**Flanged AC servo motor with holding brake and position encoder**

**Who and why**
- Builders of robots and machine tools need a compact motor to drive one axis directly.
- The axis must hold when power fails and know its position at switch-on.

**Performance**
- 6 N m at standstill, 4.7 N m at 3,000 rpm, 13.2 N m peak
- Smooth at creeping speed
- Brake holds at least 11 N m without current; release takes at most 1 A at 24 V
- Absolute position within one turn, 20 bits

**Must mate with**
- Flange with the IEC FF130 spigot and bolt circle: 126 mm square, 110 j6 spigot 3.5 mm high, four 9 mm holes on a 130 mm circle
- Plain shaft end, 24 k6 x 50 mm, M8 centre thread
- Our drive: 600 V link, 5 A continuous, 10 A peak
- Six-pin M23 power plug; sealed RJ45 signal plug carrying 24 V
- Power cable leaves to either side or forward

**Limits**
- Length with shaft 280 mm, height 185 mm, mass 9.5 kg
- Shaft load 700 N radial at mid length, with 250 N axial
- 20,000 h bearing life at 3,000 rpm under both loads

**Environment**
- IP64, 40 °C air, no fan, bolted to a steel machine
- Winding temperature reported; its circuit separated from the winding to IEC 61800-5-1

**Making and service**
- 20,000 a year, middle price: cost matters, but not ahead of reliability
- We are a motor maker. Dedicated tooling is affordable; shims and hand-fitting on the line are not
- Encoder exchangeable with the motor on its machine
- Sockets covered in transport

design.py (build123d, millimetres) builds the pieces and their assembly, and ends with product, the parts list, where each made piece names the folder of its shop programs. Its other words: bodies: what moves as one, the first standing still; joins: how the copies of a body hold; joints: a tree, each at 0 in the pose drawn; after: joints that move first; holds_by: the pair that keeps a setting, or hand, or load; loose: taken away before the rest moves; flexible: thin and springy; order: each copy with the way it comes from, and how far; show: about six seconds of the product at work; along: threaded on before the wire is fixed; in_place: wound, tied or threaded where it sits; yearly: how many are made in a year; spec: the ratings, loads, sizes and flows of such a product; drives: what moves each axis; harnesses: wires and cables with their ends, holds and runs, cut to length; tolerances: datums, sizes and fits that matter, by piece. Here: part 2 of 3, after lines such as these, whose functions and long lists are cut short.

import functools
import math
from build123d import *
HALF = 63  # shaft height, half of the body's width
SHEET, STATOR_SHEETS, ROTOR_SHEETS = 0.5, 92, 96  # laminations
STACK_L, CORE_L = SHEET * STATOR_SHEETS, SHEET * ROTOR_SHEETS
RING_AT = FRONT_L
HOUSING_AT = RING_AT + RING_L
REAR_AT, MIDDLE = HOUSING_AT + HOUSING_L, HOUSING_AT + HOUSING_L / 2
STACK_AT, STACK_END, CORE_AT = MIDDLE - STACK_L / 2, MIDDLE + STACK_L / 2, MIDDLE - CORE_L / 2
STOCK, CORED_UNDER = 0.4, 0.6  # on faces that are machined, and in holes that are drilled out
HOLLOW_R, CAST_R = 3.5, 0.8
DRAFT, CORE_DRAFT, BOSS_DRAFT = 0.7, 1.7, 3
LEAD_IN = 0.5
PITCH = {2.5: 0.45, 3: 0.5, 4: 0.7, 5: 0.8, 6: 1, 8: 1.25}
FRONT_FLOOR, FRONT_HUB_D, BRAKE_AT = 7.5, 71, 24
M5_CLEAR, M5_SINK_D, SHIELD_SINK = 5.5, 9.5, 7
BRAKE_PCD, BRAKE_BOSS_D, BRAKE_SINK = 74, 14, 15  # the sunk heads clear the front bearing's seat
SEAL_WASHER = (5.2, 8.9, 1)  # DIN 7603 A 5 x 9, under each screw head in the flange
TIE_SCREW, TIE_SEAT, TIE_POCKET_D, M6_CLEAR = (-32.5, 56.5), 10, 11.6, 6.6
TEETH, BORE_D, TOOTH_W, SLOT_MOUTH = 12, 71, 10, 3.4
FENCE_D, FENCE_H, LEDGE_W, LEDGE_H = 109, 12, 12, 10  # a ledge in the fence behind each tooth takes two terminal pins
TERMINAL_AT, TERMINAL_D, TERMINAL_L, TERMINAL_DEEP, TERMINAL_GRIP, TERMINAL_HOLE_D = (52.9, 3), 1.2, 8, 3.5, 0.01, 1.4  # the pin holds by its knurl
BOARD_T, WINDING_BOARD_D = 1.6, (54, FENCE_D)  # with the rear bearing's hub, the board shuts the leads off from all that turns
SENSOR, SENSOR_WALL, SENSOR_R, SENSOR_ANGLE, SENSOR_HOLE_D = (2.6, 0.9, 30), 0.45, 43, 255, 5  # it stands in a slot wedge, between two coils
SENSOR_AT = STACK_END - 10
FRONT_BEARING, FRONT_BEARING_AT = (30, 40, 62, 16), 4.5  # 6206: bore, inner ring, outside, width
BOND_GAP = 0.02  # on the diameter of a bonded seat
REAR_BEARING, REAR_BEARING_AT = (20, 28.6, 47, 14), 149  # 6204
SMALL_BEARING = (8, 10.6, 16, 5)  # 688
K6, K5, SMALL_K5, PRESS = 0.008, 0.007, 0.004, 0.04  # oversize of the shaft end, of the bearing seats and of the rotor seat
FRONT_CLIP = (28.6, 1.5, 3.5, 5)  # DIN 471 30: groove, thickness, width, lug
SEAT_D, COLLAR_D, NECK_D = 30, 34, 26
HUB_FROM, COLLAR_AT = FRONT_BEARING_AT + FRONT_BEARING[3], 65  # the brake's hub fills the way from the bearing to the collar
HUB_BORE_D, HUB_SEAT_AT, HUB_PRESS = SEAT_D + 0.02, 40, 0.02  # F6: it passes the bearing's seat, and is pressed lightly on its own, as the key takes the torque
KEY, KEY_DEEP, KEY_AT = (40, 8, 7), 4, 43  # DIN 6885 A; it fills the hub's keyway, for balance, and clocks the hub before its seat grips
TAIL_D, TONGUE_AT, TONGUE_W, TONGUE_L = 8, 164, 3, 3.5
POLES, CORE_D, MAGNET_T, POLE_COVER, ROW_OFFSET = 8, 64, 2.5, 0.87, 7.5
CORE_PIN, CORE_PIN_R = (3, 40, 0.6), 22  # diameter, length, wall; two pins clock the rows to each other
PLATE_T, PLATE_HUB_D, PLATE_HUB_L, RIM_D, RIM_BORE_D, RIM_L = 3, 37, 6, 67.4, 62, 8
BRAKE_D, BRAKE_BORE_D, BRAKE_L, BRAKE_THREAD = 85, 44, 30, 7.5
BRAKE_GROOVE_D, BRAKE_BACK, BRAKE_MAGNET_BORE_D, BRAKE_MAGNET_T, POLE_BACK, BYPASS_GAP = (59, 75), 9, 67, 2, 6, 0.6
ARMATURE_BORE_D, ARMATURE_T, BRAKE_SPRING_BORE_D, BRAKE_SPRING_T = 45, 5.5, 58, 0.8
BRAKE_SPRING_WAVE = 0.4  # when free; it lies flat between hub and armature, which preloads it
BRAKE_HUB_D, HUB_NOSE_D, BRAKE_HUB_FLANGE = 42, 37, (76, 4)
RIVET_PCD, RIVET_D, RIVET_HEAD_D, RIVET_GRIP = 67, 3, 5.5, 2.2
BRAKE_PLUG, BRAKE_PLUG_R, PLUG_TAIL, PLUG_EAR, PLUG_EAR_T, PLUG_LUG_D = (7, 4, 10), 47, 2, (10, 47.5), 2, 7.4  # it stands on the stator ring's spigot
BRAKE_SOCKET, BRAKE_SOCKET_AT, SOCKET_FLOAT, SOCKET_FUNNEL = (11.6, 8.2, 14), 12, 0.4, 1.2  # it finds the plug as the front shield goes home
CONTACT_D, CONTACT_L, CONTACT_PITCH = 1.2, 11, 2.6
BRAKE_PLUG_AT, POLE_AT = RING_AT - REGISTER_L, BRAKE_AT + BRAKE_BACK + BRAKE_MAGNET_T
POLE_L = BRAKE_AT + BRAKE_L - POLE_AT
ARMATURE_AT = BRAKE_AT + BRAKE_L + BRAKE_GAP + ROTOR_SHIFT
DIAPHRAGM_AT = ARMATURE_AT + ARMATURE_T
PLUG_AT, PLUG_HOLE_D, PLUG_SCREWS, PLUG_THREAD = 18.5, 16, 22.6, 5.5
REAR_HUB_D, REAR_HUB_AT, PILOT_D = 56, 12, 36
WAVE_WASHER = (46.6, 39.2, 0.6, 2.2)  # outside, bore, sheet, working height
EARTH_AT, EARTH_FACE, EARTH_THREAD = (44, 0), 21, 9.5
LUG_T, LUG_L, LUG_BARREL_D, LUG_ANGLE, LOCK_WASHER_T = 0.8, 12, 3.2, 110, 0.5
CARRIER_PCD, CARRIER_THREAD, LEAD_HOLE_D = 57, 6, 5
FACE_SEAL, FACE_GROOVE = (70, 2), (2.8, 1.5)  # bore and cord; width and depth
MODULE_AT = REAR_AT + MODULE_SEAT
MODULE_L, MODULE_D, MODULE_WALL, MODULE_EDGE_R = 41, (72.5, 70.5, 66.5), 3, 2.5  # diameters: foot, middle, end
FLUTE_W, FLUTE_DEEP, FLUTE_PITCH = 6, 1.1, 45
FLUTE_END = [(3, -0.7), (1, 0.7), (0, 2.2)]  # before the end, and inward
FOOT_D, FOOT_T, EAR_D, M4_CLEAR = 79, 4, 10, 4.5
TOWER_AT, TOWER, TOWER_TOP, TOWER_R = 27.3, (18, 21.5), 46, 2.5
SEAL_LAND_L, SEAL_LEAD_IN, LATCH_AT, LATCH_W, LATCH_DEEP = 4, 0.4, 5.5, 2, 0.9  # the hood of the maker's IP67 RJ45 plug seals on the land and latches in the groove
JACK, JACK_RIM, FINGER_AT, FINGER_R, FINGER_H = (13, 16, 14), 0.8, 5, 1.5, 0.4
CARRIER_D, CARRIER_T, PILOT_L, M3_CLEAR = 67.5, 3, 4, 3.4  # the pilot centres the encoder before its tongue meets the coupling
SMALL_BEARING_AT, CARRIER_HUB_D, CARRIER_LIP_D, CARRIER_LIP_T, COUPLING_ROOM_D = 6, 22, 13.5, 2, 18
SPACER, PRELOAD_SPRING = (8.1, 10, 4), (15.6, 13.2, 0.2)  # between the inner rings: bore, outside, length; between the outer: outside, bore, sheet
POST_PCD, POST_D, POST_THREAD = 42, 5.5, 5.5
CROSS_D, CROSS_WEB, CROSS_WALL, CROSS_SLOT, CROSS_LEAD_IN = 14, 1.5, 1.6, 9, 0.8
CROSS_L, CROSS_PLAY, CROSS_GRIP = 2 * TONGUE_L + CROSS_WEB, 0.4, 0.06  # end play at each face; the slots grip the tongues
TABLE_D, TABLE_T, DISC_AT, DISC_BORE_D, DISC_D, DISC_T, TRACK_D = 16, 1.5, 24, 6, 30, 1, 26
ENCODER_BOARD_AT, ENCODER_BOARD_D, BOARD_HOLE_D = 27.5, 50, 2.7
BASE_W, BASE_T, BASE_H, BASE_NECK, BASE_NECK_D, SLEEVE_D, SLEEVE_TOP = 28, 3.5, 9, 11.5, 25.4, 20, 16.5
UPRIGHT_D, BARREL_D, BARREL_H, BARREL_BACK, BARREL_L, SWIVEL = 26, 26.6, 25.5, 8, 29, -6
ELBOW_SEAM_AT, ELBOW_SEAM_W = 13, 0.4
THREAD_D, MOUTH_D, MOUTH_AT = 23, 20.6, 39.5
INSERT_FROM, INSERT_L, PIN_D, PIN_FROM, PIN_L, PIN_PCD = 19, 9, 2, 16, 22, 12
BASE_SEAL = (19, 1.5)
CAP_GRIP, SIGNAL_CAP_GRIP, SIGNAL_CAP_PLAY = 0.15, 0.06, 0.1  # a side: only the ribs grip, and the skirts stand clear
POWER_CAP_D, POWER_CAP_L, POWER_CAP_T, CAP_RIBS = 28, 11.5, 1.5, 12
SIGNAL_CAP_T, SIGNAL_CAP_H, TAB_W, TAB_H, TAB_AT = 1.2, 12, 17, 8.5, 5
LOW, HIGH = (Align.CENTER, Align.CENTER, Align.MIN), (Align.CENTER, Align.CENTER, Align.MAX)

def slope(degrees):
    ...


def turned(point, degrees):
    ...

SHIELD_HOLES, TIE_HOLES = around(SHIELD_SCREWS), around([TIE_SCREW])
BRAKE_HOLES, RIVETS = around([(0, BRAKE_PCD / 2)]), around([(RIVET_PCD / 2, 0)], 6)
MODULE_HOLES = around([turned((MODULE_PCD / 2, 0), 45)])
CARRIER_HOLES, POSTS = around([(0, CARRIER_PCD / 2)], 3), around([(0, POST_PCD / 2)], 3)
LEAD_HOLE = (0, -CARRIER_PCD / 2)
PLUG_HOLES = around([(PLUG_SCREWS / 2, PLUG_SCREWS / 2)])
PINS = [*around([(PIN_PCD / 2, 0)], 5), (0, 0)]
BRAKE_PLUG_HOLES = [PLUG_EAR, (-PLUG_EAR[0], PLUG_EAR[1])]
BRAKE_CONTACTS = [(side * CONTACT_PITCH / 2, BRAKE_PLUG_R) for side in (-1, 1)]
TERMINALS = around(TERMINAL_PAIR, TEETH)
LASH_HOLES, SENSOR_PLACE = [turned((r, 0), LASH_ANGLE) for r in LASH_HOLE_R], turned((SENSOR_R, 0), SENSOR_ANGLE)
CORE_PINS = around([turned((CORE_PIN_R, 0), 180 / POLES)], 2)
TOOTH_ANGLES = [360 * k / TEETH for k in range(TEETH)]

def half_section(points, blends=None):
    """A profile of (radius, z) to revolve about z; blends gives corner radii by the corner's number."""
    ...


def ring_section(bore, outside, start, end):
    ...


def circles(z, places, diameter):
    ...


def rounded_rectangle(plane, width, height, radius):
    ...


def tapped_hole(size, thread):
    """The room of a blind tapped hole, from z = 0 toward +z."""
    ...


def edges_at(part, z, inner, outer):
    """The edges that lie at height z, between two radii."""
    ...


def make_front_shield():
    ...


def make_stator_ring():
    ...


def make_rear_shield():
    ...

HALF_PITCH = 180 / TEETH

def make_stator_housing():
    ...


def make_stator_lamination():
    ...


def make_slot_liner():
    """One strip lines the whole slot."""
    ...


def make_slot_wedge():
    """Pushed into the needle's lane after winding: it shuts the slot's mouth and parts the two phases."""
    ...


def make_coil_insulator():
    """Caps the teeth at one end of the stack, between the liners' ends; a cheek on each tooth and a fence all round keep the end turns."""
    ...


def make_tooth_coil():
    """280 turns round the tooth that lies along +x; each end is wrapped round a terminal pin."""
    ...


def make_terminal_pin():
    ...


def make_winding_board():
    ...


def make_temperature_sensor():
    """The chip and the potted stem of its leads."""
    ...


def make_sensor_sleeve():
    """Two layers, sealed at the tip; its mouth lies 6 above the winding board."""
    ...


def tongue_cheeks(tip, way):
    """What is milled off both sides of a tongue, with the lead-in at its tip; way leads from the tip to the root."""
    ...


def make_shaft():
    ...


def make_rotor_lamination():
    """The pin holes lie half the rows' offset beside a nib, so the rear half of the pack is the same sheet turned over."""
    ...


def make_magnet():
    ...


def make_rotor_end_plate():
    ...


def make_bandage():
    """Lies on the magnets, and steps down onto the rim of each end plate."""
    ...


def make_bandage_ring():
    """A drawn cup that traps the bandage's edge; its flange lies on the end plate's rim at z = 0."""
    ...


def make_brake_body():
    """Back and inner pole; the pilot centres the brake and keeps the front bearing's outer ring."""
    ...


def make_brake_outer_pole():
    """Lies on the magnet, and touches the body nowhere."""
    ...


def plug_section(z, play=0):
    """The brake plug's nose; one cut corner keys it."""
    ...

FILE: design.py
def make_brake_socket():
    """Sits on the outer pole, with its funnel to the rear."""
    width, height, length = BRAKE_SOCKET
    with BuildPart() as socket:
        extrude(rounded_rectangle(Plane((0, BRAKE_PLUG_R - 1, 0)), width, height + 2, 0.5), length)
        Cylinder(BRAKE_D / 2, length, align=LOW, mode=Mode.SUBTRACT)
        extrude(plug_section(length, SOCKET_FLOAT), -BRAKE_PLUG[2], mode=Mode.SUBTRACT)
        loft([plug_section(length - SOCKET_FUNNEL, SOCKET_FLOAT), plug_section(length, SOCKET_FLOAT + SOCKET_FUNNEL)], mode=Mode.SUBTRACT)
        extrude(circles(0, BRAKE_CONTACTS, CONTACT_D), length, mode=Mode.SUBTRACT)
    return socket.part


def make_brake_contact():
    """An end of the brake's coil is welded to its foot"""
    with BuildPart() as contact:
        Cylinder(CONTACT_D / 2, CONTACT_L, align=LOW)
        chamfer(contact.edges().sort_by(Axis.Z)[-1], SOCKET_FLOAT)
    return contact.part


def make_brake_plug():
    """Its flange lies on the stator ring's spigot at z = 0."""
    with BuildPart() as plug:
        with BuildSketch():
            with Locations((0, PLUG_EAR[1])):
                SlotCenterToCenter(2 * PLUG_EAR[0], 6)
            with Locations(*BRAKE_PLUG_HOLES):
                Circle(3.2 / 2, mode=Mode.SUBTRACT)
        extrude(amount=-PLUG_EAR_T)
        extrude(plug_section(PLUG_TAIL), -PLUG_TAIL - PLUG_EAR_T - BRAKE_PLUG[2])
        extrude(circles(-PLUG_EAR_T - BRAKE_PLUG[2], BRAKE_CONTACTS, CONTACT_D), BRAKE_PLUG[2], mode=Mode.SUBTRACT)
        chamfer(plug.edges().group_by(Axis.Z)[0], SOCKET_FLOAT)
    return plug.part


def make_ring(bore, outside, length):
    with BuildPart() as ring:
        Cylinder(outside / 2, length, align=LOW)
        Cylinder(bore / 2, length, align=LOW, mode=Mode.SUBTRACT)
    return ring.part


def rivet_holes(own, other):
    """From the diaphragm at z = 0: sunk holes for a part's own rivets, and room for the heads of the others."""
    with BuildPart() as holes:
        extrude(circles(0, own, RIVET_D), RIVET_GRIP)
        extrude(circles(RIVET_GRIP, own, RIVET_HEAD_D + 1), BRAKE_HUB_FLANGE[1])
        extrude(circles(0, other, RIVET_HEAD_D + 1), 1.5)
    return holes.part


def make_brake_armature():
    with BuildPart() as armature:
        revolve(ring_section(ARMATURE_BORE_D, BRAKE_D, 0, ARMATURE_T), Axis.Z)
        with Locations((0, 0, ARMATURE_T)):
            add(rivet_holes(RIVETS[1::2], RIVETS[::2]), rotation=(180, 0, 0), mode=Mode.SUBTRACT)
    return armature.part


def make_brake_diaphragm():
    """Riveted in turn to hub and armature: it carries the torque without play, and lifts the armature off the poles."""
    with BuildPart() as diaphragm:
        revolve(ring_section(BRAKE_SPRING_BORE_D, BRAKE_HUB_FLANGE[0], 0, BRAKE_SPRING_T), Axis.Z)
        extrude(circles(0, RIVETS, RIVET_D), BRAKE_SPRING_T, mode=Mode.SUBTRACT)
    return diaphragm.part


def make_brake_rivet():
    with BuildPart() as rivet:
        Cylinder(RIVET_D / 2, BRAKE_SPRING_T + RIVET_GRIP, align=LOW)
        with Locations((0, 0, -1), (0, 0, BRAKE_SPRING_T + RIVET_GRIP)):
            Cylinder(RIVET_HEAD_D / 2, 1, align=LOW)
    return rivet.part


def make_brake_hub():
    """Its nose at z = 0 is the shoulder of the front bearing's inner ring."""
    bore, length, flange = HUB_BORE_D / 2, COLLAR_AT - HUB_FROM, DIAPHRAGM_AT + BRAKE_SPRING_T - HUB_FROM
    with BuildPart() as hub:
        revolve(half_section([(bore, 0), (HUB_NOSE_D / 2, 0), (BRAKE_HUB_D / 2, 4), (BRAKE_HUB_D / 2, length), (bore + LEAD_IN, length), (bore, length - LEAD_IN)]), Axis.Z)
        revolve(ring_section(BRAKE_HUB_D, BRAKE_HUB_FLANGE[0], flange, flange + BRAKE_HUB_FLANGE[1]), Axis.Z)
        with Locations((0, 0, flange)):
            add(rivet_holes(RIVETS[::2], RIVETS[1::2]), mode=Mode.SUBTRACT)
        Box(KEY[1], SEAT_D / 2 + 3.3, length, align=(Align.CENTER, Align.MIN, Align.MIN), mode=Mode.SUBTRACT)
    return hub.part


def make_coupling():
    """Oldham cross: a blind slot in front for the shaft's tongue, and one across it behind the web for the encoder's."""
    with BuildPart() as cross:
        extrude(circles(TONGUE_L, [(0, 0)], CROSS_D), CROSS_WEB, taper=1)
        with BuildPart(mode=Mode.PRIVATE) as jaw:
            extrude(rounded_rectangle(Plane.XY, TONGUE_W + 2 * CROSS_WALL, CROSS_SLOT + 2 * CROSS_WALL, 2), TONGUE_L, taper=1)
            extrude(rounded_rectangle(Plane.XY, TONGUE_W - CROSS_GRIP, CROSS_SLOT, 0.4), TONGUE_L, mode=Mode.SUBTRACT)
            chamfer(jaw.faces().sort_by(Axis.Z)[-1].inner_wires()[0].edges(), CROSS_LEAD_IN)
        with Locations(Location((0, 0, TONGUE_L), (180, 0, 0)), Location((0, 0, TONGUE_L + CROSS_WEB), (0, 0, 90))):
            add(jaw.part)
    return cross.part


SPACER_AT = SMALL_BEARING_AT + SMALL_BEARING[3]
SMALL_BEARINGS_AT = (SMALL_BEARING_AT, SPACER_AT + SPACER[2])
CARRIER_LIP_AT = SMALL_BEARINGS_AT[1] + SMALL_BEARING[3]
CARRIER_HUB_TO, CARRIER_SEAT_AT = CARRIER_LIP_AT + CARRIER_LIP_T, SMALL_BEARING_AT - LEAD_IN


@functools.cache
def encoder_carrier_casting():
    pilot, rim, hub, room, seat = PILOT_D / 2, CARRIER_D / 2, CARRIER_HUB_D / 2, COUPLING_ROOM_D / 2, SMALL_BEARING[2] / 2 - STOCK
    lip = CARRIER_LIP_D / 2 - STOCK
    with BuildPart() as carrier:
        bore = [(lip - 0.1, CARRIER_HUB_TO), (lip + 0.1, CARRIER_LIP_AT - STOCK), (seat - 0.45, CARRIER_LIP_AT - STOCK), (seat + 0.15, CARRIER_SEAT_AT), (room - 0.5, CARRIER_SEAT_AT)]
        front = [(room, 0), (pilot - 3, 0), (pilot - 2.5, -PILOT_L), (pilot + STOCK - 0.1, -PILOT_L), (pilot + STOCK + 0.1, -STOCK), (rim + STOCK, -STOCK)]
        back = [(rim + STOCK - 0.2, CARRIER_T), (hub + 0.7, CARRIER_T), (hub, CARRIER_HUB_TO)]
        revolve(half_section(bore + front + back, {6: CAST_R, 12: 1.5}), Axis.Z)
        height = ENCODER_BOARD_AT + STOCK - CARRIER_T
        extrude(circles(CARRIER_T, POSTS, POST_D + 2 * height * slope(1.2)), height, taper=1.2)
        fillet(edges_at(carrier, CARRIER_T, POST_PCD / 2 - POST_D, POST_PCD / 2 + POST_D), CAST_R)
    return carrier.part


CARRIER_PILOT_R, CARRIER_RIM_R = (PILOT_D - 0.02) / 2, (CARRIER_D - 0.1) / 2
CARRIER_PILOT_CUT = [(CARRIER_PILOT_R - LEAD_IN, -PILOT_L), (CARRIER_PILOT_R, LEAD_IN - PILOT_L), (CARRIER_PILOT_R, 0), (CARRIER_D / 2 + 2, 0)]
CARRIER_SEAT_R = (SMALL_BEARING[2] + BOND_GAP) / 2  # the spring pushes the outer rings apart while their bond sets
CARRIER_SEAT_CUT = [(CARRIER_SEAT_R + 0.3, CARRIER_SEAT_AT), (CARRIER_SEAT_R, CARRIER_SEAT_AT + 0.3), (CARRIER_SEAT_R, CARRIER_LIP_AT),
                    (CARRIER_LIP_D / 2, CARRIER_LIP_AT), (CARRIER_LIP_D / 2, CARRIER_HUB_TO + 1)]


def make_encoder_carrier():
    with BuildPart() as carrier:
        add(encoder_carrier_casting())
        revolve(half_section([*CARRIER_PILOT_CUT, (CARRIER_D / 2 + 2, -PILOT_L)]), Axis.Z, mode=Mode.SUBTRACT)
        revolve(ring_section(2 * CARRIER_RIM_R, CARRIER_D + 4, 0, CARRIER_T), Axis.Z, mode=Mode.SUBTRACT)
        revolve(half_section([(0, CARRIER_SEAT_AT), *CARRIER_SEAT_CUT, (0, CARRIER_HUB_TO + 1)]), Axis.Z, mode=Mode.SUBTRACT)
        split(bisect_by=Plane.XY.offset(ENCODER_BOARD_AT), keep=Keep.BOTTOM)
        extrude(circles(0, CARRIER_HOLES, M3_CLEAR), CARRIER_T, mode=Mode.SUBTRACT)
        extrude(circles(0, [LEAD_HOLE], LEAD_HOLE_D), CARRIER_T, mode=Mode.SUBTRACT)
        with Locations(*[(*p, ENCODER_BOARD_AT) for p in POSTS]):
            add(tapped_hole(2.5, POST_THREAD), rotation=(180, 0, 0), mode=Mode.SUBTRACT)
    return carrier.part


SPINDLE_FROM = TONGUE_AT + CROSS_L + 2 * CROSS_PLAY - TONGUE_L - MODULE_AT
SPINDLE_R = (SMALL_BEARING[0] + SMALL_K5) / 2
SPINDLE_FRONT = [(SPINDLE_R - LEAD_IN, SPINDLE_FROM), (SPINDLE_R, SPINDLE_FROM + LEAD_IN), (SPINDLE_R, CARRIER_LIP_AT), (SPACER[1] / 2, CARRIER_LIP_AT), (SPACER[1] / 2, DISC_AT - TABLE_T),
                 (TABLE_D / 2, DISC_AT - TABLE_T), (TABLE_D / 2, DISC_AT)]
PEG_R = (DISC_BORE_D - BOND_GAP) / 2  # ground in one holding with the journal; two opposite read heads cancel what run-out is left
SPINDLE_PEG = [(PEG_R, DISC_AT), (PEG_R, DISC_AT + DISC_T), (PEG_R - 0.3, DISC_AT + DISC_T + 0.3)]


def make_encoder_spindle():
    with BuildPart() as spindle:
        revolve(half_section([(0, SPINDLE_FROM), *SPINDLE_FRONT, *SPINDLE_PEG, (0, SPINDLE_PEG[-1][1])]), Axis.Z)
        add(tongue_cheeks(SPINDLE_FROM, 1), mode=Mode.SUBTRACT)
    return spindle.part


def module_dome(inset, start):
    """The encoder housing's barrel, or the room that lies inset from it."""
    foot, middle, end = (d / 2 - inset for d in MODULE_D)
    top = MODULE_L - inset
    with BuildSketch(Plane.XZ) as profile:
        with BuildLine():
            ThreePointArc((foot, start), (middle, top / 2), (end, top))
            Polyline((end, top), (0, top), (0, start), (foot, start))
        make_face()
        fillet(profile.vertices().sort_by_distance((end, top, 0))[0], MODULE_EDGE_R)
    return profile.sketch


TOWER_PLANE = Plane((0, TOWER_TOP, TOWER_AT), x_dir=(1, 0, 0), z_dir=(0, -1, 0))


def flute_section(z, diameter):
    floor, half = diameter / 2 - FLUTE_DEEP, FLUTE_W / 2 - (MODULE_D[0] - diameter) / 5
    with BuildSketch(Plane.XY.offset(z)) as section:
        Polygon((floor, -half), (floor + 3, -half - 3), (floor + 3, half + 3), (floor, half), align=None)
    return section.sketch


def tower_outline(inset):
    """Width, length and corner radius, so far inside the tower's cast top."""
    return TOWER[0] - 2 * inset, TOWER[1] - 2 * inset, TOWER_R - inset


def tower_band(start, length, inset, lead_in=0):
    """What is milled off all round the tower."""
    plane = TOWER_PLANE.offset(start)
    with BuildPart() as band:
        extrude(rounded_rectangle(plane, *tower_outline(-2)), length)
        extrude(rounded_rectangle(plane, *tower_outline(inset)), length, mode=Mode.SUBTRACT)
        if lead_in:
            extrude(rounded_rectangle(plane, *tower_outline(-1)), lead_in)
            extrude(rounded_rectangle(plane.offset(lead_in), *tower_outline(inset)), -lead_in, taper=45, mode=Mode.SUBTRACT)
    return band.part


def jack_pocket():
    with BuildPart() as pocket:
        extrude(rounded_rectangle(TOWER_PLANE, JACK[0] + 1, JACK[1] + 1, 1.2), 17.5, taper=1.5)
    return pocket.part


@functools.cache
def encoder_housing_casting():
    with BuildPart() as housing:
        revolve(module_dome(0, -STOCK), Axis.Z)
        with BuildPart(mode=Mode.PRIVATE) as flute:
            loft([flute_section(z, d) for z, d in zip((-STOCK, MODULE_L / 2, MODULE_L), MODULE_D)])
        with BuildPart(mode=Mode.PRIVATE) as run_out:  # each flute runs on over the rounded end
            loft([flute_section(MODULE_L - back, MODULE_D[2] - 2 * inward) for back, inward in FLUTE_END], ruled=True)
        with PolarLocations(0, 7, 90 + FLUTE_PITCH, 7 * FLUTE_PITCH):
            add(flute.part, mode=Mode.SUBTRACT)
            add(run_out.part, mode=Mode.SUBTRACT)
        with BuildSketch(Plane.XY.offset(-STOCK)) as foot:
            Circle(FOOT_D / 2)
            with Locations(*MODULE_HOLES):
                Circle(EAR_D / 2)
            fillet([v for v in foot.vertices() if abs(math.hypot(v.X, v.Y) - FOOT_D / 2) < 0.01 and abs(v.Y) > 1], 2)
        extrude(amount=FOOT_T + STOCK, taper=BOSS_DRAFT)
        fillet(edges_at(housing, FOOT_T, 0, MODULE_D[0] / 2 + 0.5), CAST_R)
        flare = 2 * 17 * slope(1)
        extrude(rounded_rectangle(TOWER_PLANE.offset(17), TOWER[0] + flare, TOWER[1] + flare, TOWER_R + flare / 2), -17, taper=1)
        fillet(housing.edges(Select.NEW), CAST_R)
        revolve(module_dome(MODULE_WALL, -STOCK), Axis.Z, mode=Mode.SUBTRACT)
        add(jack_pocket(), mode=Mode.SUBTRACT)
    return housing.part


HOUSING_MOUTH_CUT = [(CARRIER_D / 2 + LEAD_IN, 0), (CARRIER_D / 2, LEAD_IN), (CARRIER_D / 2, CARRIER_T + 0.2), (CARRIER_D / 2 - 1, CARRIER_T + 1.2)]


def make_encoder_housing():
    with BuildPart() as housing:
        add(encoder_housing_casting())
        split(bisect_by=Plane.XY, keep=Keep.TOP)
        revolve(half_section([(0, 0), *HOUSING_MOUTH_CUT, (0, HOUSING_MOUTH_CUT[-1][1])]), Axis.Z, mode=Mode.SUBTRACT)
        extrude(circles(0, MODULE_HOLES, M4_CLEAR), FOOT_T, mode=Mode.SUBTRACT)
        add(tower_band(0, SEAL_LAND_L, STOCK, SEAL_LEAD_IN), mode=Mode.SUBTRACT)
        add(tower_band(LATCH_AT, LATCH_W, LATCH_DEEP), mode=Mode.SUBTRACT)
    return housing.part


def make_signal_socket():
    """RJ45 (IEC 60603-7) insert, potted at the back. Its metal rim lies on the tower at z = 0, and four fingers bond its screen to the bare pocket."""
    with BuildPart() as jack:
        extrude(rounded_rectangle(Plane.XY, JACK[1], JACK[0], 1), -JACK[2])
        extrude(rounded_rectangle(Plane.XY, JACK[1] + 3.5, JACK[0] + 3, TOWER_R), JACK_RIM)
        with Locations((0, 0, -FINGER_AT)), GridLocations(JACK[1] / 2, JACK[0] + 2 * (FINGER_H - FINGER_R), 2, 2):
            Cylinder(FINGER_R, 2, rotation=(0, 90, 0))
        with BuildSketch(Plane.XY.offset(JACK_RIM)):
            with Locations((0, -1.6)):
                Rectangle(11.9, 6.9)
            with Locations((0, 2.4)):
                Rectangle(6.2, 2)
                Rectangle(4.1, 5.4)
        extrude(amount=-12.5, mode=Mode.SUBTRACT)
    return jack.part


def make_signal_cap():
    """Its ceiling lies on the socket's rim at z = 0, and four ribs in its skirt grip the tower's seal land."""
    t, deep = SIGNAL_CAP_T, SIGNAL_CAP_H - SIGNAL_CAP_T
    flare = 2 * (deep - JACK_RIM) * slope(1) + 2 * SIGNAL_CAP_PLAY
    mouth = Plane.XY.offset(-deep)
    with BuildPart() as cap:
        extrude(rounded_rectangle(mouth, TOWER[1] + flare + 2 * t, TOWER[0] + flare + 2 * t, TOWER_R + flare / 2 + t), SIGNAL_CAP_H, taper=1)
        fillet(cap.edges().group_by(Axis.Z)[-1], 1.5)
        extrude(rounded_rectangle(mouth, TOWER[1] + flare, TOWER[0] + flare, TOWER_R + flare / 2), deep, taper=1, mode=Mode.SUBTRACT)
        with GridLocations(TOWER[1] / 3, tower_outline(STOCK + SIGNAL_CAP_GRIP)[0] + 1.2, 2, 2):
            Cone(0.57, 0.61, SEAL_LAND_L, align=HIGH)
        with BuildPart():  # pull tab
            with BuildSketch(Plane((0, TAB_AT, t), x_dir=(1, 0, 0), z_dir=(0, -1, 0))) as tab:
                Trapezoid(TAB_W, TAB_H, 88, align=(Align.CENTER, Align.MIN))
                fillet(tab.vertices().group_by(Axis.Y)[-1], 6.5)
            extrude(amount=t, both=True)
            with BuildSketch(Plane((0, TAB_AT, t))):
                Rectangle(TAB_W + 2, t + 0.1)
            extrude(amount=TAB_H + 1, taper=1, mode=Mode.INTERSECT)
    return cap.part


def make_power_cap():
    """Its floor lies on the connector's mouth at z = 0, and ribs in its skirt grip the M23 thread."""
    t, outside, grip, deep = POWER_CAP_T, POWER_CAP_D / 2, THREAD_D / 2 - CAP_GRIP, POWER_CAP_L - POWER_CAP_T
    bore = outside - 0.5 - t
    with BuildPart() as cap:
        revolve(half_section([(0, 0), (0, -t), (outside, -t), (outside - 0.05, 0.5), (outside - 0.5, 1), (outside - 0.7, deep), (bore + 0.2, deep), (bore, 0)], {7: 0.4}), Axis.Z)
        with PolarLocations(grip + 0.6, CAP_RIBS):
            Cone(0.6, 0.5, deep - 1.5, align=LOW)
    return cap.part


def make_connector_base():
    with BuildPart() as base:
        extrude(rounded_rectangle(Plane.XY, BASE_W, BASE_W, 2.5), BASE_T)
        top = BASE_NECK_D + 0.2  # the shoulders slope up to the neck
        loft([rounded_rectangle(Plane.XY.offset(BASE_T), BASE_W, BASE_W, 2.5), rounded_rectangle(Plane.XY.offset(BASE_H), top, top, 10)], ruled=True)
        with BuildSketch(Plane.XY.offset(BASE_T)):  # corner notches for the screw heads
            with GridLocations(PLUG_SCREWS + 5, PLUG_SCREWS + 5, 2, 2):
                RectangleRounded(11.2, 11.2, 3)
        extrude(amount=BASE_H, mode=Mode.SUBTRACT)
        Cylinder(BASE_NECK_D / 2, BASE_NECK, align=LOW)
        revolve(swivel_sleeve(0), Axis.Z)
        Cylinder(PLUG_HOLE_D / 2, SLEEVE_TOP, align=LOW, mode=Mode.SUBTRACT)
        revolve(ring_section(sum(BASE_SEAL) - 2.1, sum(BASE_SEAL) + 2.1, 0, 0.76 * BASE_SEAL[1]), Axis.Z, mode=Mode.SUBTRACT)
        extrude(circles(0, PLUG_HOLES, 3.2), BASE_T, mode=Mode.SUBTRACT)
    return base.part


def swivel_sleeve(play):
    """The sleeve on which the elbow latches and turns."""
    r, top = SLEEVE_D / 2 + play, SLEEVE_TOP + play
    return half_section([(0, BASE_NECK), (r, BASE_NECK), (r, top - LEAD_IN), (r - LEAD_IN, top), (0, top)])


BARREL_PLANE = Plane((0, 0, BARREL_H), x_dir=(1, 0, 0), z_dir=(0, -1, 0))


def make_connector_elbow():
    with BuildPart() as elbow:
        with BuildSketch(BARREL_PLANE.offset(-BARREL_BACK)):
            Circle(BARREL_D / 2)
        extrude(amount=BARREL_BACK + BARREL_L)
        fillet(elbow.faces().sort_by(Axis.Y)[-1].edges(), 2)
        with BuildSketch(BARREL_PLANE.offset(2 - BARREL_BACK)):  # flat land along the top
            with Locations((0, BARREL_D / 2 + 0.2)):
                Trapezoid(18, 4, 42, align=(Align.CENTER, Align.MAX))
        extrude(amount=BARREL_BACK + BARREL_L - 2)
        revolve(half_section([(0, BASE_NECK), (UPRIGHT_D / 2, BASE_NECK), (UPRIGHT_D / 2, BARREL_H + 7), (UPRIGHT_D / 2 - 5, BARREL_H + 12.5), (0, BARREL_H + 12.5)], {2: 4}), Axis.Z)
        with Locations((0, -ELBOW_SEAM_AT, BARREL_H + BARREL_D / 2)):
            Box(BARREL_D, ELBOW_SEAM_W, 0.6, mode=Mode.SUBTRACT)
        with Locations(BARREL_PLANE):
            Cylinder(THREAD_D / 2, MOUTH_AT, align=LOW)
        with Locations(BARREL_PLANE.offset(-6)):
            Cylinder(MOUTH_D / 2, MOUTH_AT + 6, align=LOW, mode=Mode.SUBTRACT)
        revolve(swivel_sleeve(0.04), Axis.Z, mode=Mode.SUBTRACT)
        Cylinder(PLUG_HOLE_D / 2 + 1, BARREL_H, align=LOW, mode=Mode.SUBTRACT)
        chamfer(elbow.faces().sort_by(Axis.Y)[0].outer_wire().edges(), LEAD_IN)
    return elbow.part


def make_connector_insert():
    with BuildPart() as insert:
        Cylinder(MOUTH_D / 2, INSERT_L, align=LOW)
        revolve(ring_section(MOUTH_D - 2, MOUTH_D, INSERT_L, MOUTH_AT - INSERT_FROM - 0.5), Axis.Z)  # shroud
        extrude(circles(0, PINS, PIN_D), INSERT_L, mode=Mode.SUBTRACT)
    return insert.part


def make_connector_pin():
    with BuildPart() as pin:
        Cylinder(PIN_D / 2, PIN_L, align=LOW)
        fillet(pin.edges().sort_by(Axis.Z)[-1], 0.8)
        Cylinder(PIN_D / 2 + 0.5, INSERT_FROM - PIN_FROM, align=LOW)  # barrel for the wire
    return pin.part

def make_encoder_board():
    with BuildPart() as board:
        Cylinder(ENCODER_BOARD_D / 2, BOARD_T, align=LOW)
        extrude(circles(0, POSTS, BOARD_HOLE_D), BOARD_T, mode=Mode.SUBTRACT)
    return board.part


def ball_track(bearing):
    """Radius of the balls' circle, and of a ball."""
    return (bearing[0] + bearing[2]) / 4, 0.145 * (bearing[2] - bearing[0])


def make_inner_ring(bearing):
    track, ball = ball_track(bearing)
    with BuildPart() as ring:
        revolve(ring_section(bearing[0], bearing[1], 0, bearing[3]), Axis.Z)
        with Locations((0, 0, bearing[3] / 2)):
            Torus(track, ball + 0.02, mode=Mode.SUBTRACT)
    return ring.part


def make_outer_ring(bearing):
    """With the two seals, which lie a little below the ring's faces."""
    _, inner, outside, width = bearing
    track, ball = ball_track(bearing)
    with BuildPart() as ring:
        revolve(ring_section(4 * track - inner, outside, 0, width), Axis.Z)
        chamfer(ring.edges().filter_by(GeomType.CIRCLE).group_by(SortBy.RADIUS)[-1], 0.04 * width)
        for start in (0.03 * width, 0.89 * width):
            revolve(ring_section(inner + 0.1, outside - 2, start, start + 0.08 * width), Axis.Z)
        with Locations((0, 0, width / 2)):
            Torus(track, ball)  # the path of the balls
    return ring.part


def make_wave_washer(outside, bore, sheet, high, turns=1):
    """Several turns lie crest to crest."""
    wave = ((high + 0.2 - sheet / 2) / turns - sheet / 2) / 2  # drawn 0.2 into its seat, which it presses on
    rims = [Edge.make_spline([(*turned((d / 2, 0), a), wave + wave * math.cos(math.radians(3 * a))) for a in range(0, 360, 10)], periodic=True) for d in (bore, outside)]
    with BuildPart() as washer:
        for k in range(turns):
            extrude(Location((0, 0, k * (2 * wave + sheet / 2)), 60 * k) * Face.make_surface_from_curves(*rims), amount=sheet, dir=(0, 0, 1))
    return washer.part


def make_circlip(groove, thick, width, lug):
    inner, gap, lug_w, hole = groove / 2, 4.2, 4, 2
    across = (gap + lug_w) / 2
    with BuildPart() as clip:
        with BuildSketch() as flat:
            with Locations((0, 0.2 * width)):
                Circle(inner + 0.8 * width)
            with Locations((-across, -0.6 * inner), (across, -0.6 * inner)):
                Rectangle(lug_w, inner + lug, align=(Align.CENTER, Align.MAX))
            Circle(inner + lug, mode=Mode.INTERSECT)
            Circle(inner, mode=Mode.SUBTRACT)
            Rectangle(gap, inner + 2 * lug, align=(Align.CENTER, Align.MAX), mode=Mode.SUBTRACT)
            fillet(flat.vertices(), 0.15 * width)
            down = math.sqrt((inner + lug - hole) ** 2 - across**2)
            with Locations((-across, -down), (across, -down)):
                Circle(hole / 2, mode=Mode.SUBTRACT)
        extrude(amount=thick)
    return clip.part


def make_key():
    with BuildPart() as key:
        with BuildSketch():
            SlotOverall(*KEY[:2])
        extrude(amount=KEY[2])
        chamfer(key.faces().sort_by(Axis.Z)[0].edges() + key.faces().sort_by(Axis.Z)[-1].edges(), 0.3)
    return key.part


def make_spring_pin():
    """ISO 8752, as it sits."""
    diameter, length, wall = CORE_PIN
    with BuildPart() as pin:
        Cylinder(diameter / 2, length)
        chamfer(pin.edges().filter_by(GeomType.CIRCLE), wall / 2)
        Cylinder(diameter / 2 - wall, length, mode=Mode.SUBTRACT)
        Box(wall / 2, diameter, length, align=(Align.CENTER, Align.MAX, Align.CENTER), mode=Mode.SUBTRACT)
    return pin.part


def make_earth_lug():
    """DIN 46234 4-1; its barrel points along +x."""
    with BuildPart() as lug:
        with BuildSketch():
            Circle(4)
            Rectangle(LUG_L - 4, LUG_BARREL_D - 0.4, align=(Align.MIN, Align.CENTER))
            Circle(4.3 / 2, mode=Mode.SUBTRACT)
        extrude(amount=LUG_T)
        with BuildSketch(Plane.YZ.offset(LUG_L)), Locations((0, LUG_BARREL_D / 2 + 0.1)):
            Circle(LUG_BARREL_D / 2)
            Circle(LUG_BARREL_D / 2 - LUG_T, mode=Mode.SUBTRACT)
        extrude(amount=-5)
    return lug.part


def make_lock_washer():
    """DIN 6797 A 4.3."""
    with BuildPart() as washer:
        with BuildSketch():
            Circle(4)
            Circle(4.3 / 2, mode=Mode.SUBTRACT)
            with PolarLocations(4, 8):
                Rectangle(1.8, 1.2, mode=Mode.SUBTRACT)
        extrude(amount=LOCK_WASHER_T)
    return washer.part


def make_grommet():
    with BuildPart() as grommet:
        bore, neck = 0.8, LEAD_HOLE_D / 2 + 0.25  # the neck is squeezed by a seventh of its wall
        revolve(half_section([(bore, 0), (neck - 0.4, 0), (neck, 0.4), (neck, CARRIER_T), (neck + 1, CARRIER_T), (neck + 1, CARRIER_T + 1.2), (bore, CARRIER_T + 1.2)], {5: 0.6}), Axis.Z)
    return grommet.part


def make_o_ring(bore, cord):
    with BuildPart() as ring:
        Torus((bore + cord) / 2, cord / 2)
    return ring.part


def make_cap_screw(size, length):
    """ISO 4762."""
    head, key = {2.5: (4.5, 2), 3: (5.5, 2.5), 4: (7, 3), 5: (8.5, 4), 6: (10, 5)}[size]
    with BuildPart() as screw:
        Cylinder(head / 2, size, align=LOW)
        Cylinder(size / 2, length, align=HIGH)
        ends = screw.edges().filter_by(GeomType.CIRCLE).sort_by(Axis.Z)
        chamfer([ends[0], ends[-1]], size / 10)
        with BuildSketch(Plane.XY.offset(size)):
            RegularPolygon(key / 2, 6, major_radius=False)
        extrude(amount=-0.55 * size, mode=Mode.SUBTRACT)
    return screw.part


def make_pan_screw():
    """ISO 7045 M3 x 8."""
    with BuildPart() as screw:
        revolve(half_section([(0, -8), (1.15, -8), (1.5, -7.65), (1.5, 0), (2.8, 0), (2.8, 2.4), (0, 2.4)], {5: 1.3}), Axis.Z)
        with BuildSketch(Plane.XY.offset(2.4)):
            Rectangle(2.8, 0.7)
            Rectangle(0.7, 2.8)
        extrude(amount=-1.4, mode=Mode.SUBTRACT)
    return screw.part


MOTOR = Plane((0, 0, HALF), x_dir=(0, 1, 0), z_dir=(1, 0, 0)).location
PAD = Location((REAR_AT + PLUG_AT, 0, 2 * HALF))
ELBOW = PAD * Rot(0, 0, SWIVEL)
BARREL = ELBOW * BARREL_PLANE.location
TOWER_MOUTH = Location((MODULE_AT + TOWER_AT, 0, HALF + TOWER_TOP))


def on_axis(z, place=(0, 0), angle=0, flip=False):
    """A place at station z; flip turns the piece to face the shaft end."""
    return MOTOR * Location((*place, z), (0, 0, angle)) * Rot(180 if flip else 0, 0, 0)


EARTH = on_axis(REAR_AT + EARTH_FACE, EARTH_AT, LUG_ANGLE, flip=True)


def row_angle(rear_row):
    return ROW_OFFSET / 2 if rear_row else -ROW_OFFSET / 2


def sheet_place(k):
    """The rear half of the rotor's pack is turned over about the line through its pins."""
    if 2 * k < ROTOR_SHEETS:
        return on_axis(CORE_AT + k * SHEET, angle=row_angle(False))
    return on_axis(CORE_AT + (k + 1) * SHEET, angle=row_angle(True) + 360 / POLES, flip=True)


if __name__ == "__main__":
    stator_sheet, rotor_sheet, liner, coil, magnet = make_stator_lamination(), make_rotor_lamination(), make_slot_liner(), make_tooth_coil(), make_magnet()
    wedge, insulator, end_plate, bandage_ring, pin = make_slot_wedge(), make_coil_insulator(), make_rotor_end_plate(), make_bandage_ring(), make_connector_pin()
    small_inner, small_outer, pan_screw, rivet = make_inner_ring(SMALL_BEARING), make_outer_ring(SMALL_BEARING), make_pan_screw(), make_brake_rivet()
    tie_screw, shield_screw, brake_screw = make_cap_screw(6, 80), make_cap_screw(5, 65), make_cap_screw(5, 16)
    module_screw, carrier_screw, board_screw = make_cap_screw(4, 12), make_cap_screw(3, 8), make_cap_screw(2.5, 6)
    terminal, contact, core_pin, seal_washer = make_terminal_pin(), make_brake_contact(), make_spring_pin(), make_ring(*SEAL_WASHER)
    assembly = Compound(children=[
        on_axis(0) * make_front_shield(),  # Front shield-1
        on_axis(RING_AT) * make_stator_ring(),  # Stator ring-1
        on_axis(HOUSING_AT) * make_stator_housing(),  # Stator housing-1
        on_axis(REAR_AT) * make_rear_shield(),  # Rear shield-1
        *[on_axis(STACK_AT + k * SHEET) * stator_sheet for k in range(STATOR_SHEETS)],  # Stator lamination
        *[on_axis(MIDDLE, angle=a + HALF_PITCH) * liner for a in TOOTH_ANGLES],  # Slot liner
        *[on_axis(MIDDLE, angle=a + HALF_PITCH) * wedge for a in TOOTH_ANGLES],  # Slot wedge
        on_axis(STACK_AT, flip=True) * insulator,  # Coil insulator-1
        on_axis(STACK_END) * insulator,  # Coil insulator-2
        *[on_axis(STACK_END + LEDGE_H - TERMINAL_DEEP, p) * terminal for p in TERMINALS],  # Terminal pin
        *[on_axis(MIDDLE, angle=a) * coil for a in TOOTH_ANGLES],  # Tooth coil
        on_axis(STACK_END + FENCE_H) * make_winding_board(),  # Winding board-1
        on_axis(SENSOR_AT, SENSOR_PLACE, SENSOR_ANGLE) * make_temperature_sensor(),  # Temperature sensor-1
        on_axis(SENSOR_AT, SENSOR_PLACE, SENSOR_ANGLE) * make_sensor_sleeve(),  # Sensor sleeve-1
        on_axis(BRAKE_PLUG_AT) * make_brake_plug(),  # Brake plug-1
        *[on_axis(BRAKE_PLUG_AT - PLUG_EAR_T, p, flip=True) * pan_screw for p in BRAKE_PLUG_HOLES],  # Brake plug screw
        *[on_axis(RING_AT + TIE_SEAT, p, flip=True) * tie_screw for p in TIE_HOLES],  # Tie screw
        *[on_axis(SHIELD_SINK - SEAL_WASHER[2], p, flip=True) * shield_screw for p in SHIELD_HOLES],  # Shield screw
        EARTH * make_earth_lug(),  # Earth lug-1
        EARTH * Pos(0, 0, LUG_T) * make_lock_washer(),  # Earth lock washer-1
        EARTH * Pos(0, 0, LUG_T + LOCK_WASHER_T) * make_cap_screw(4, 8),  # Earth screw-1
        on_axis(0) * make_shaft(),  # Shaft-1
        *[sheet_place(k) * rotor_sheet for k in range(ROTOR_SHEETS)],  # Rotor lamination
        *[on_axis(MIDDLE, p) * core_pin for p in CORE_PINS],  # Core pin
        *[on_axis(CORE_AT + row * CORE_L / 2, angle=row_angle(row) + 360 * k / POLES) * magnet for row in (0, 1) for k in range(POLES)],  # Rotor magnet
        on_axis(CORE_AT, flip=True) * end_plate,  # Rotor end plate-1
        on_axis(CORE_AT + CORE_L) * end_plate,  # Rotor end plate-2
        on_axis(MIDDLE) * make_bandage(),  # Bandage-1
        on_axis(CORE_AT - RIM_L, flip=True) * bandage_ring,  # Bandage ring-1
        on_axis(CORE_AT + CORE_L + RIM_L) * bandage_ring,  # Bandage ring-2
        on_axis(FRONT_BEARING_AT) * make_inner_ring(FRONT_BEARING),  # Front bearing inner-1
        on_axis(FRONT_BEARING_AT) * make_outer_ring(FRONT_BEARING),  # Front bearing outer-1
        on_axis(REAR_BEARING_AT) * make_inner_ring(REAR_BEARING),  # Rear bearing inner-1
        on_axis(REAR_BEARING_AT) * make_outer_ring(REAR_BEARING),  # Rear bearing outer-1
        on_axis(REAR_BEARING_AT + REAR_BEARING[3]) * make_wave_washer(*WAVE_WASHER),  # Wave washer-1
        on_axis(FRONT_BEARING_AT - FRONT_CLIP[1], angle=75) * make_circlip(*FRONT_CLIP),  # Bearing circlip-1
        *[on_axis(z, p, flip=True) * seal_washer for z, places in ((SHIELD_SINK, SHIELD_HOLES), (BRAKE_SINK, BRAKE_HOLES)) for p in places],  # Sealing washer
        Location((KEY_AT, 0, HALF + SEAT_D / 2 - KEY_DEEP)) * make_key(),  # Brake key-1
        on_axis(BRAKE_AT) * make_brake_body(),  # Brake body-1
        on_axis(BRAKE_AT + BRAKE_BACK) * make_ring(BRAKE_MAGNET_BORE_D, BRAKE_D, BRAKE_MAGNET_T),  # Brake magnet-1
        on_axis(POLE_AT) * make_brake_outer_pole(),  # Brake outer pole-1
        on_axis(POLE_AT + POLE_BACK) * make_ring(*BRAKE_GROOVE_D, POLE_L - POLE_BACK - 0.5),  # Brake coil-1
        on_axis(BRAKE_AT + BRAKE_SOCKET_AT) * make_brake_socket(),  # Brake socket-1
        *[on_axis(BRAKE_AT + BRAKE_SOCKET_AT, p) * contact for p in BRAKE_CONTACTS],  # Brake contact
        on_axis(ARMATURE_AT) * make_brake_armature(),  # Brake armature-1
        on_axis(DIAPHRAGM_AT) * make_brake_diaphragm(),  # Brake diaphragm-1
        *[on_axis(DIAPHRAGM_AT + k % 2 * BRAKE_SPRING_T, p, flip=k % 2) * rivet for k, p in enumerate(RIVETS)],  # Brake rivet
        on_axis(HUB_FROM) * make_brake_hub(),  # Brake hub-1
        *[on_axis(BRAKE_SINK - SEAL_WASHER[2], p, flip=True) * brake_screw for p in BRAKE_HOLES],  # Brake screw
        on_axis(TONGUE_AT + CROSS_PLAY) * make_coupling(),  # Coupling-1
        on_axis(MODULE_AT) * make_encoder_carrier(),  # Encoder carrier-1
        on_axis(MODULE_AT, angle=90) * make_encoder_spindle(),  # Encoder spindle-1
        *[on_axis(MODULE_AT + z) * small_inner for z in SMALL_BEARINGS_AT],  # Encoder bearing inner
        *[on_axis(MODULE_AT + z) * small_outer for z in SMALL_BEARINGS_AT],  # Encoder bearing outer
        on_axis(MODULE_AT + SPACER_AT) * make_ring(*SPACER),  # Encoder spacer-1
        on_axis(MODULE_AT + SPACER_AT) * make_wave_washer(*PRELOAD_SPRING, SPACER[2], 4),  # Preload spring-1
        on_axis(MODULE_AT + DISC_AT) * make_ring(DISC_BORE_D, DISC_D, DISC_T),  # Code disc-1
        on_axis(MODULE_AT + ENCODER_BOARD_AT) * make_encoder_board(),  # Encoder board-1
        *[on_axis(MODULE_AT + ENCODER_BOARD_AT + BOARD_T, p) * board_screw for p in POSTS],  # Board screw
        *[on_axis(MODULE_AT + CARRIER_T, p) * carrier_screw for p in CARRIER_HOLES],  # Carrier screw
        on_axis(MODULE_AT, LEAD_HOLE) * make_grommet(),  # Lead grommet-1
        on_axis(MODULE_AT - FACE_GROOVE[1] / 2) * make_o_ring(*FACE_SEAL),  # Encoder O-ring-1
        on_axis(MODULE_AT) * make_encoder_housing(),  # Encoder housing-1
        *[on_axis(MODULE_AT + FOOT_T, p) * module_screw for p in MODULE_HOLES],  # Housing screw
        TOWER_MOUTH * make_signal_socket(),  # Signal socket-1
        TOWER_MOUTH * Pos(0, 0, JACK_RIM) * make_signal_cap(),  # Signal cap-1
        PAD * Pos(0, 0, 0.38 * BASE_SEAL[1]) * make_o_ring(*BASE_SEAL),  # Connector O-ring-1
        PAD * make_connector_base(),  # Connector base-1
        *[PAD * Pos(*p, BASE_T) * pan_screw for p in PLUG_HOLES],  # Connector screw
        ELBOW * make_connector_elbow(),  # Connector elbow-1
        BARREL * Pos(0, 0, INSERT_FROM) * make_connector_insert(),  # Connector insert-1
        *[BARREL * Pos(*p, PIN_FROM) * pin for p in PINS],  # Connector pin
        BARREL * Pos(0, 0, MOUTH_AT) * Rot(180, 0, 0) * make_power_cap(),  # Power cap-1
    ])


def copies(name, count, first=1):
    return [f"{name}-{k}" for k in range(first, first + count)]


def spot(z, place=(0, 0)):
    """A point at station z, in the product's frame."""
    return [z, place[0], HALF + place[1]]


def polar(z, radius, angle):
    return spot(z, turned((radius, 0), angle))


def tangent(angle):
    return [0, *turned((0, -1), angle)]


def pin_tail(place):
    return list((BARREL * Pos(*place, PIN_FROM)).position)


def put(names, way, travel):
    return {"put": [names] if isinstance(names, str) else names, "from": way, "travel": travel}


FRONT, REAR, UP, DOWN = [-1, 0, 0], [1, 0, 0], [0, 0, 1], [0, 0, -1]
MOUTH_WAY = [*turned((0, -1), SWIVEL), 0]
PAINT = "#484d50 paint"
BRAKE = "permanent-magnet holding brake 13 N m, 24 V 0.8 A, 650 turns, 85 across, pilot 62, screw circle 74: magnet part with socket"
BRAKE_ROTOR = f"permanent-magnet holding brake 13 N m, 85 across: armature on its hub, bore 30, preloaded by {BRAKE_SPRING_WAVE} mm"
PT1000 = "Pt1000 slot temperature sensor in a double polyimide sleeve, reinforced insulation to IEC 61800-5-1, tested at 4 kV, with sleeved leads"
BEARING_6206 = "ball bearing 6206-2RS C3, 30 x 62 x 16, grease for 150 C"
CONNECTOR = "rotatable angled power receptacle M23, size 1, 6 pins, 630 V 28 A, friction swivel"
STATOR_STACK, ROTOR_STACK = copies("Stator lamination", STATOR_SHEETS), copies("Rotor lamination", ROTOR_SHEETS)
COILS, LINERS, WEDGES, MAGNETS = copies("Tooth coil", TEETH), copies("Slot liner", TEETH), copies("Slot wedge", TEETH), copies("Rotor magnet", 2 * POLES)
BRAKE_FIXED = ["Brake body-1", "Brake magnet-1", "Brake outer pole-1", "Brake coil-1", "Brake socket-1", *copies("Brake contact", 2)]
BRAKE_TURNING = ["Brake armature-1", "Brake diaphragm-1", "Brake hub-1", *copies("Brake rivet", len(RIVETS))]
TERMINAL_PINS = copies("Terminal pin", len(TERMINALS))
SWIVELLING = ["Connector elbow-1", "Connector insert-1", *copies("Connector pin", len(PINS))]
PLUG_X, BOARD_X = REAR_AT + PLUG_AT, MODULE_AT + ENCODER_BOARD_AT + BOARD_T
WINDING_BOARD_X, PHASE_WIRE = STACK_END + FENCE_H + BOARD_T, "0.75 mm2 PTFE 600 V"

product = {
    "name": "Flanged AC servo motor",
    "yearly": 20000,
    "pieces": {
        "Front shield": {"folder": "front_shield", "material": "aluminium A380", "finish": PAINT, "inside": "aluminium"},  # the whole flange face is masked and stays bare
        "Stator ring": {"folder": "stator_ring", "material": "aluminium A380", "finish": PAINT},
        "Rear shield": {"folder": "rear_shield", "material": "aluminium A380", "finish": PAINT},
        "Stator housing": {"folder": "stator_housing", "material": "aluminium 6063-T6", "finish": PAINT},
        "Stator lamination": {"folder": "stator_lamination", "material": "electrical steel M400-50A", "finish": "steel"},
        "Slot liner": {"folder": "slot_liner", "material": "PET", "finish": "ivory plastic"},  # liner and wedge: NMN laminate, class 155; its PET core is faced with aramid paper
        "Slot wedge": {"folder": "slot_wedge", "material": "PET", "finish": "ivory plastic"},
        "Coil insulator": {"folder": "coil_insulator", "material": "PPS-GF40", "finish": "#e0d2a8 plastic"},
        "Winding board": {"folder": "winding_board", "material": "FR4", "finish": "green"},
        "Shaft": {"folder": "shaft", "material": "steel C45", "finish": "bright steel"},
        "Rotor lamination": {"folder": "rotor_lamination", "material": "electrical steel M400-50A", "finish": "steel"},
        "Rotor end plate": {"folder": "rotor_end_plate", "material": "aluminium A380", "finish": "aluminium"},
        "Bandage ring": {"folder": "bandage_ring", "material": "stainless steel 304", "finish": "stainless steel"},
        "Coupling": {"folder": "coupling", "material": "PA6-GF30", "finish": "black plastic"},
        "Encoder carrier": {"folder": "encoder_carrier", "material": "aluminium A380", "finish": "aluminium"},
        "Encoder spindle": {"folder": "encoder_spindle", "material": "stainless steel 303", "finish": "stainless steel"},
        "Encoder board": {"folder": "encoder_board", "material": "FR4", "finish": "green"},
        "Encoder housing": {"folder": "encoder_housing", "material": "aluminium A380", "finish": PAINT},
        "Signal cap": {"folder": "signal_cap", "material": "LDPE", "finish": "translucent white plastic", "flexible": True},
        "Power cap": {"folder": "power_cap", "material": "LDPE", "finish": "translucent white plastic", "flexible": True},
        "Tooth coil": {"bought": "enamelled copper wire 0.4, class 200, 41 m, wound as a motor stator coil of 280 turns", "material": "copper", "finish": "copper", "grams": 49},
        "Terminal pin": {"bought": "tinned bronze coil terminal pin 1.2 x 8, knurled foot", "material": "phosphor bronze", "finish": "nickel", "grams": 0.08},
        "Temperature sensor": {"bought": PT1000, "material": "ceramic", "finish": "white plastic", "grams": 0.2},
        "Sensor sleeve": {"bought": PT1000, "material": "polyimide", "finish": "#b5742a plastic", "grams": 0.15},
        "Rotor magnet": {"bought": "motor rotor shell magnet NdFeB N35UH, R32 x 2.5 x 24, unmagnetised", "material": "neodymium", "finish": "nickel", "grams": 10.2},  # the bandaged rotor is balanced to G 2.5 with its key and brake hub on, then magnetised radially
        "Bandage": {"bought": "glass-epoxy banding tape 0.15 x 20, two layers", "material": "glass fibre tape", "finish": "#b9b98f plastic", "grams": 7.3},
        "Brake body": {"bought": BRAKE, "material": "mild steel S235", "finish": "zinc steel", "grams": 517,
                       "threads": [{"male": False, "d": 5, "pitch": PITCH[5], "from": [*p, 0], "to": [*p, BRAKE_THREAD]} for p in BRAKE_HOLES]},
        "Brake magnet": {"bought": BRAKE, "material": "neodymium", "finish": "nickel", "grams": 32},
        "Brake outer pole": {"bought": BRAKE, "material": "mild steel S235", "finish": "zinc steel", "grams": 262},
        "Brake socket": {"bought": BRAKE, "material": "PPS-GF40", "finish": "black plastic", "grams": 2},
        "Brake contact": {"bought": BRAKE, "material": "brass C360", "finish": "gold", "grams": 0.1},
        "Brake coil": {"bought": BRAKE, "material": "copper", "finish": "copper", "grams": 125},
        "Brake armature": {"bought": BRAKE_ROTOR, "material": "mild steel S235", "finish": "blackened steel", "grams": 172},
        "Brake diaphragm": {"bought": BRAKE_ROTOR, "material": "spring steel", "finish": "bright steel", "grams": 12},
        "Brake rivet": {"bought": BRAKE_ROTOR, "material": "mild steel S235", "finish": "zinc steel", "grams": 0.5},
        "Brake hub": {"bought": BRAKE_ROTOR, "material": "steel C45", "finish": "bright steel", "grams": 318},
        "Brake plug": {"bought": "keyed blind-mate flange plug, 2 contacts, 5 A, 155 C, with leads", "material": "PPS-GF40", "finish": "black plastic", "grams": 1.2},
        "Brake key": {"bought": "parallel key DIN6885 A 8 x 7 x 40, steel C45", "material": "steel C45", "finish": "bright steel", "grams": 17},
        "Front bearing inner": {"bought": BEARING_6206, "material": "bearing steel 100Cr6", "finish": "bright steel", "grams": 58},
        "Front bearing outer": {"bought": BEARING_6206, "material": "bearing steel 100Cr6", "finish": "blackened steel", "grams": 142},
        "Rear bearing inner": {"bought": "BEARING 6204"},  # 2RS C3, with grease for 150 C
        "Rear bearing outer": {"bought": "BEARING 6204"},
        "Encoder bearing inner": {"bought": "BEARING 688"},
        "Encoder bearing outer": {"bought": "BEARING 688"},
        "Wave washer": {"bought": "wave spring washer for bearing 6204, 46.6 x 39.2 x 0.6, free height 3.6, 120 N at 2.2", "material": "spring steel", "finish": "bright steel", "grams": 2.3, "flexible": True},
        "Preload spring": {"bought": "crest-to-crest wave spring 15.6 x 13.2 x 0.2, 4 turns, free height 6.5, 15 N at 4", "material": "stainless spring steel 301", "finish": "stainless steel", "grams": 0.3, "flexible": True},
        "Encoder spacer": {"bought": "ground bearing spacer 8 x 10 x 4", "material": "stainless steel 303", "finish": "stainless steel", "grams": 0.85},
        "Bearing circlip": {"bought": "shaft circlip DIN 471 30 x 1.5, groove 28.6 x 1.6", "material": "spring steel", "finish": "bright steel", "grams": 3.3},
        "Sealing washer": {"bought": "tinned copper sealing washer DIN 7603 A 5 x 9 x 1", "material": "copper", "finish": "nickel", "grams": 0.4},
        "Core pin": {"bought": "slotted spring pin ISO 8752 3 x 40", "material": "spring steel", "finish": "blackened spring steel", "grams": 1.4},
        "Code disc": {"bought": "reflective glass code disc 30 x 6 x 1, absolute track on 26", "material": "glass", "finish": "chrome", "grams": 1.7},
        "Signal socket": {"bought": "screened RJ45 socket insert with two 24 V contacts and leads, potted, IP67, 125 C", "material": "zinc", "finish": "nickel", "grams": 8},
        "Connector base": {"bought": CONNECTOR, "material": "zinc", "finish": PAINT, "grams": 35},
        "Connector elbow": {"bought": CONNECTOR, "material": "zinc", "finish": PAINT, "grams": 75},
        "Connector insert": {"bought": CONNECTOR, "material": "PA6-GF30 V0", "finish": "#9c2420 plastic", "grams": 5},
        "Connector pin": {"bought": CONNECTOR, "material": "brass C360", "finish": "gold", "grams": 0.7},
        "Encoder O-ring": {"bought": "ORING 70x2", "material": "rubber FKM"},
        "Connector O-ring": {"bought": "ORING 19x1.5", "material": "rubber FKM"},
        "Tie screw": {"bought": "ISO4762 M6x80", "finish": PAINT},
        "Shield screw": {"bought": "ISO4762 M5x65"},
        "Brake screw": {"bought": "ISO4762 M5x16"},
        "Brake plug screw": {"bought": "ISO7045 M3x8"},
        "Earth screw": {"bought": "ISO4762 M4x8"},
        "Earth lock washer": {"bought": "toothed lock washer DIN 6797 A 4.3", "material": "spring steel", "finish": "zinc steel", "grams": 0.1},
        "Earth lug": {"bought": "crimp ring lug DIN 46234 4-1", "material": "copper", "finish": "nickel", "grams": 0.6},
        "Lead grommet": {"bought": "silicone grommet for a 5 mm hole, bore 1.6", "material": "silicone", "finish": "black rubber", "grams": 0.1},
        "Housing screw": {"bought": "ISO4762 M4x12"},
        "Carrier screw": {"bought": "ISO4762 M3x8"},
        "Board screw": {"bought": "ISO4762 M2.5x6"},
        "Connector screw": {"bought": "ISO7045 M3x8", "finish": PAINT},
    },
    "bodies": {
        "frame": ["Rear shield-1"],
        "rotor": ["Shaft-1", *ROTOR_STACK, *MAGNETS, *copies("Rotor end plate", 2), "Bandage-1", *copies("Bandage ring", 2), "Front bearing inner-1", "Rear bearing inner-1",
                  "Bearing circlip-1", *copies("Core pin", 2), "Brake key-1", *BRAKE_TURNING, "Coupling-1", "Encoder spindle-1", *copies("Encoder bearing inner", 2), "Encoder spacer-1", "Code disc-1"],
        "connector": SWIVELLING,
        "power cap": ["Power cap-1"],
        "signal cap": ["Signal cap-1"],
    },
    "joins": [  # all screws but the earth screw also carry thread locker
        *[[a, b, "glue"] for stack in (STATOR_STACK, ROTOR_STACK) for a, b in zip(stack, stack[1:])],  # bonding varnish
        *[[liner, STATOR_STACK[0], "glue"] for liner in LINERS],  # impregnating resin, as are the next six
        *[[wedge, coil, "glue"] for wedge, coil in zip(WEDGES, COILS)],
        ["Coil insulator-1", STATOR_STACK[0], "glue"],
        ["Coil insulator-2", STATOR_STACK[-1], "glue"],
        *[[coil, "Coil insulator-2", "glue"] for coil in COILS],
        ["Sensor sleeve-1", WEDGES[TOOTH_ANGLES.index(SENSOR_ANGLE - HALF_PITCH)], "glue"],
        ["Winding board-1", "Coil insulator-2", "glue"],
        *[[terminal, "Coil insulator-2", "press"] for terminal in TERMINAL_PINS],
        *[[terminal, part, "solder"] for k, terminal in enumerate(TERMINAL_PINS) for part in (COILS[k // 2], "Winding board-1")],
        *[[sheet, "Stator housing-1", "press"] for sheet in STATOR_STACK],  # shrunk in, against the shoulder
        *[[end, "Stator housing-1", "glue"] for end in ("Stator ring-1", "Rear shield-1")],  # anaerobic flange sealant: the bare faces touch and carry the earth
        ["Front shield-1", "Stator ring-1", "glue"],  # the same sealant, which parts for service: the bare faces lead the stator's heat to the flange
        ["Bearing circlip-1", "Shaft-1", "snap"],
        ["Front bearing outer-1", "Front shield-1", "glue"],
        *[[pin, ROTOR_STACK[ROTOR_SHEETS // 2], "press"] for pin in copies("Core pin", 2)],  # sprung into all the sheets that they pass
        *[[part, "Shaft-1", "press"] for part in [*ROTOR_STACK, *copies("Rotor end plate", 2), "Brake hub-1", "Front bearing inner-1", "Rear bearing inner-1"]],
        *[[magnet, ROTOR_STACK[10 if k < POLES else -10], "glue"] for k, magnet in enumerate(MAGNETS)],  # each is bonded to all the sheets under it
        *[["Bandage-1", part, "glue"] for part in [*MAGNETS, *copies("Rotor end plate", 2)]],  # wound wet and cured on
        *[[ring, "Bandage-1", "press"] for ring in copies("Bandage ring", 2)],  # shrunk on before the resin cures, which bonds them too
        *[[ring, "Encoder spindle-1", "press"] for ring in copies("Encoder bearing inner", 2)],
        *[[ring, "Encoder carrier-1", "glue"] for ring in copies("Encoder bearing outer", 2)],
        ["Code disc-1", "Encoder spindle-1", "glue"],
        ["Signal socket-1", "Encoder housing-1", "glue"],  # sealed all round its rim
        ["Lead grommet-1", "Encoder carrier-1", "press"],
    ],
    "joints": [
        {"name": "rotor", "type": "hinge", "on": "frame", "moves": "rotor", "at": spot(FRONT_BEARING_AT + FRONT_BEARING[3] / 2), "axis": REAR},
        {"name": "swivel", "type": "hinge", "on": "frame", "moves": "connector", "at": spot(PLUG_X, (0, HALF + BASE_NECK)), "axis": UP,
         "range": [-225 - SWIVEL, 45 - SWIVEL], "holds_by": ["Connector base-1", "Connector elbow-1"]},
        {"name": "power cap", "type": "slide", "on": "connector", "moves": "power cap", "at": pin_tail((0, 0)), "axis": MOUTH_WAY, "range": [0, 30], "loose": True},
        {"name": "signal cap", "type": "slide", "on": "frame", "moves": "signal cap", "at": list(TOWER_MOUTH.position), "axis": UP, "range": [0, 30], "loose": True},
    ],
    "drives": [{"joint": "rotor", "by": ["Tooth coil-1", "Rotor magnet-1"], "rated": 4.7, "peak": 13.2, "speed": 18000, "brake": True}],  # by all the coils and magnets
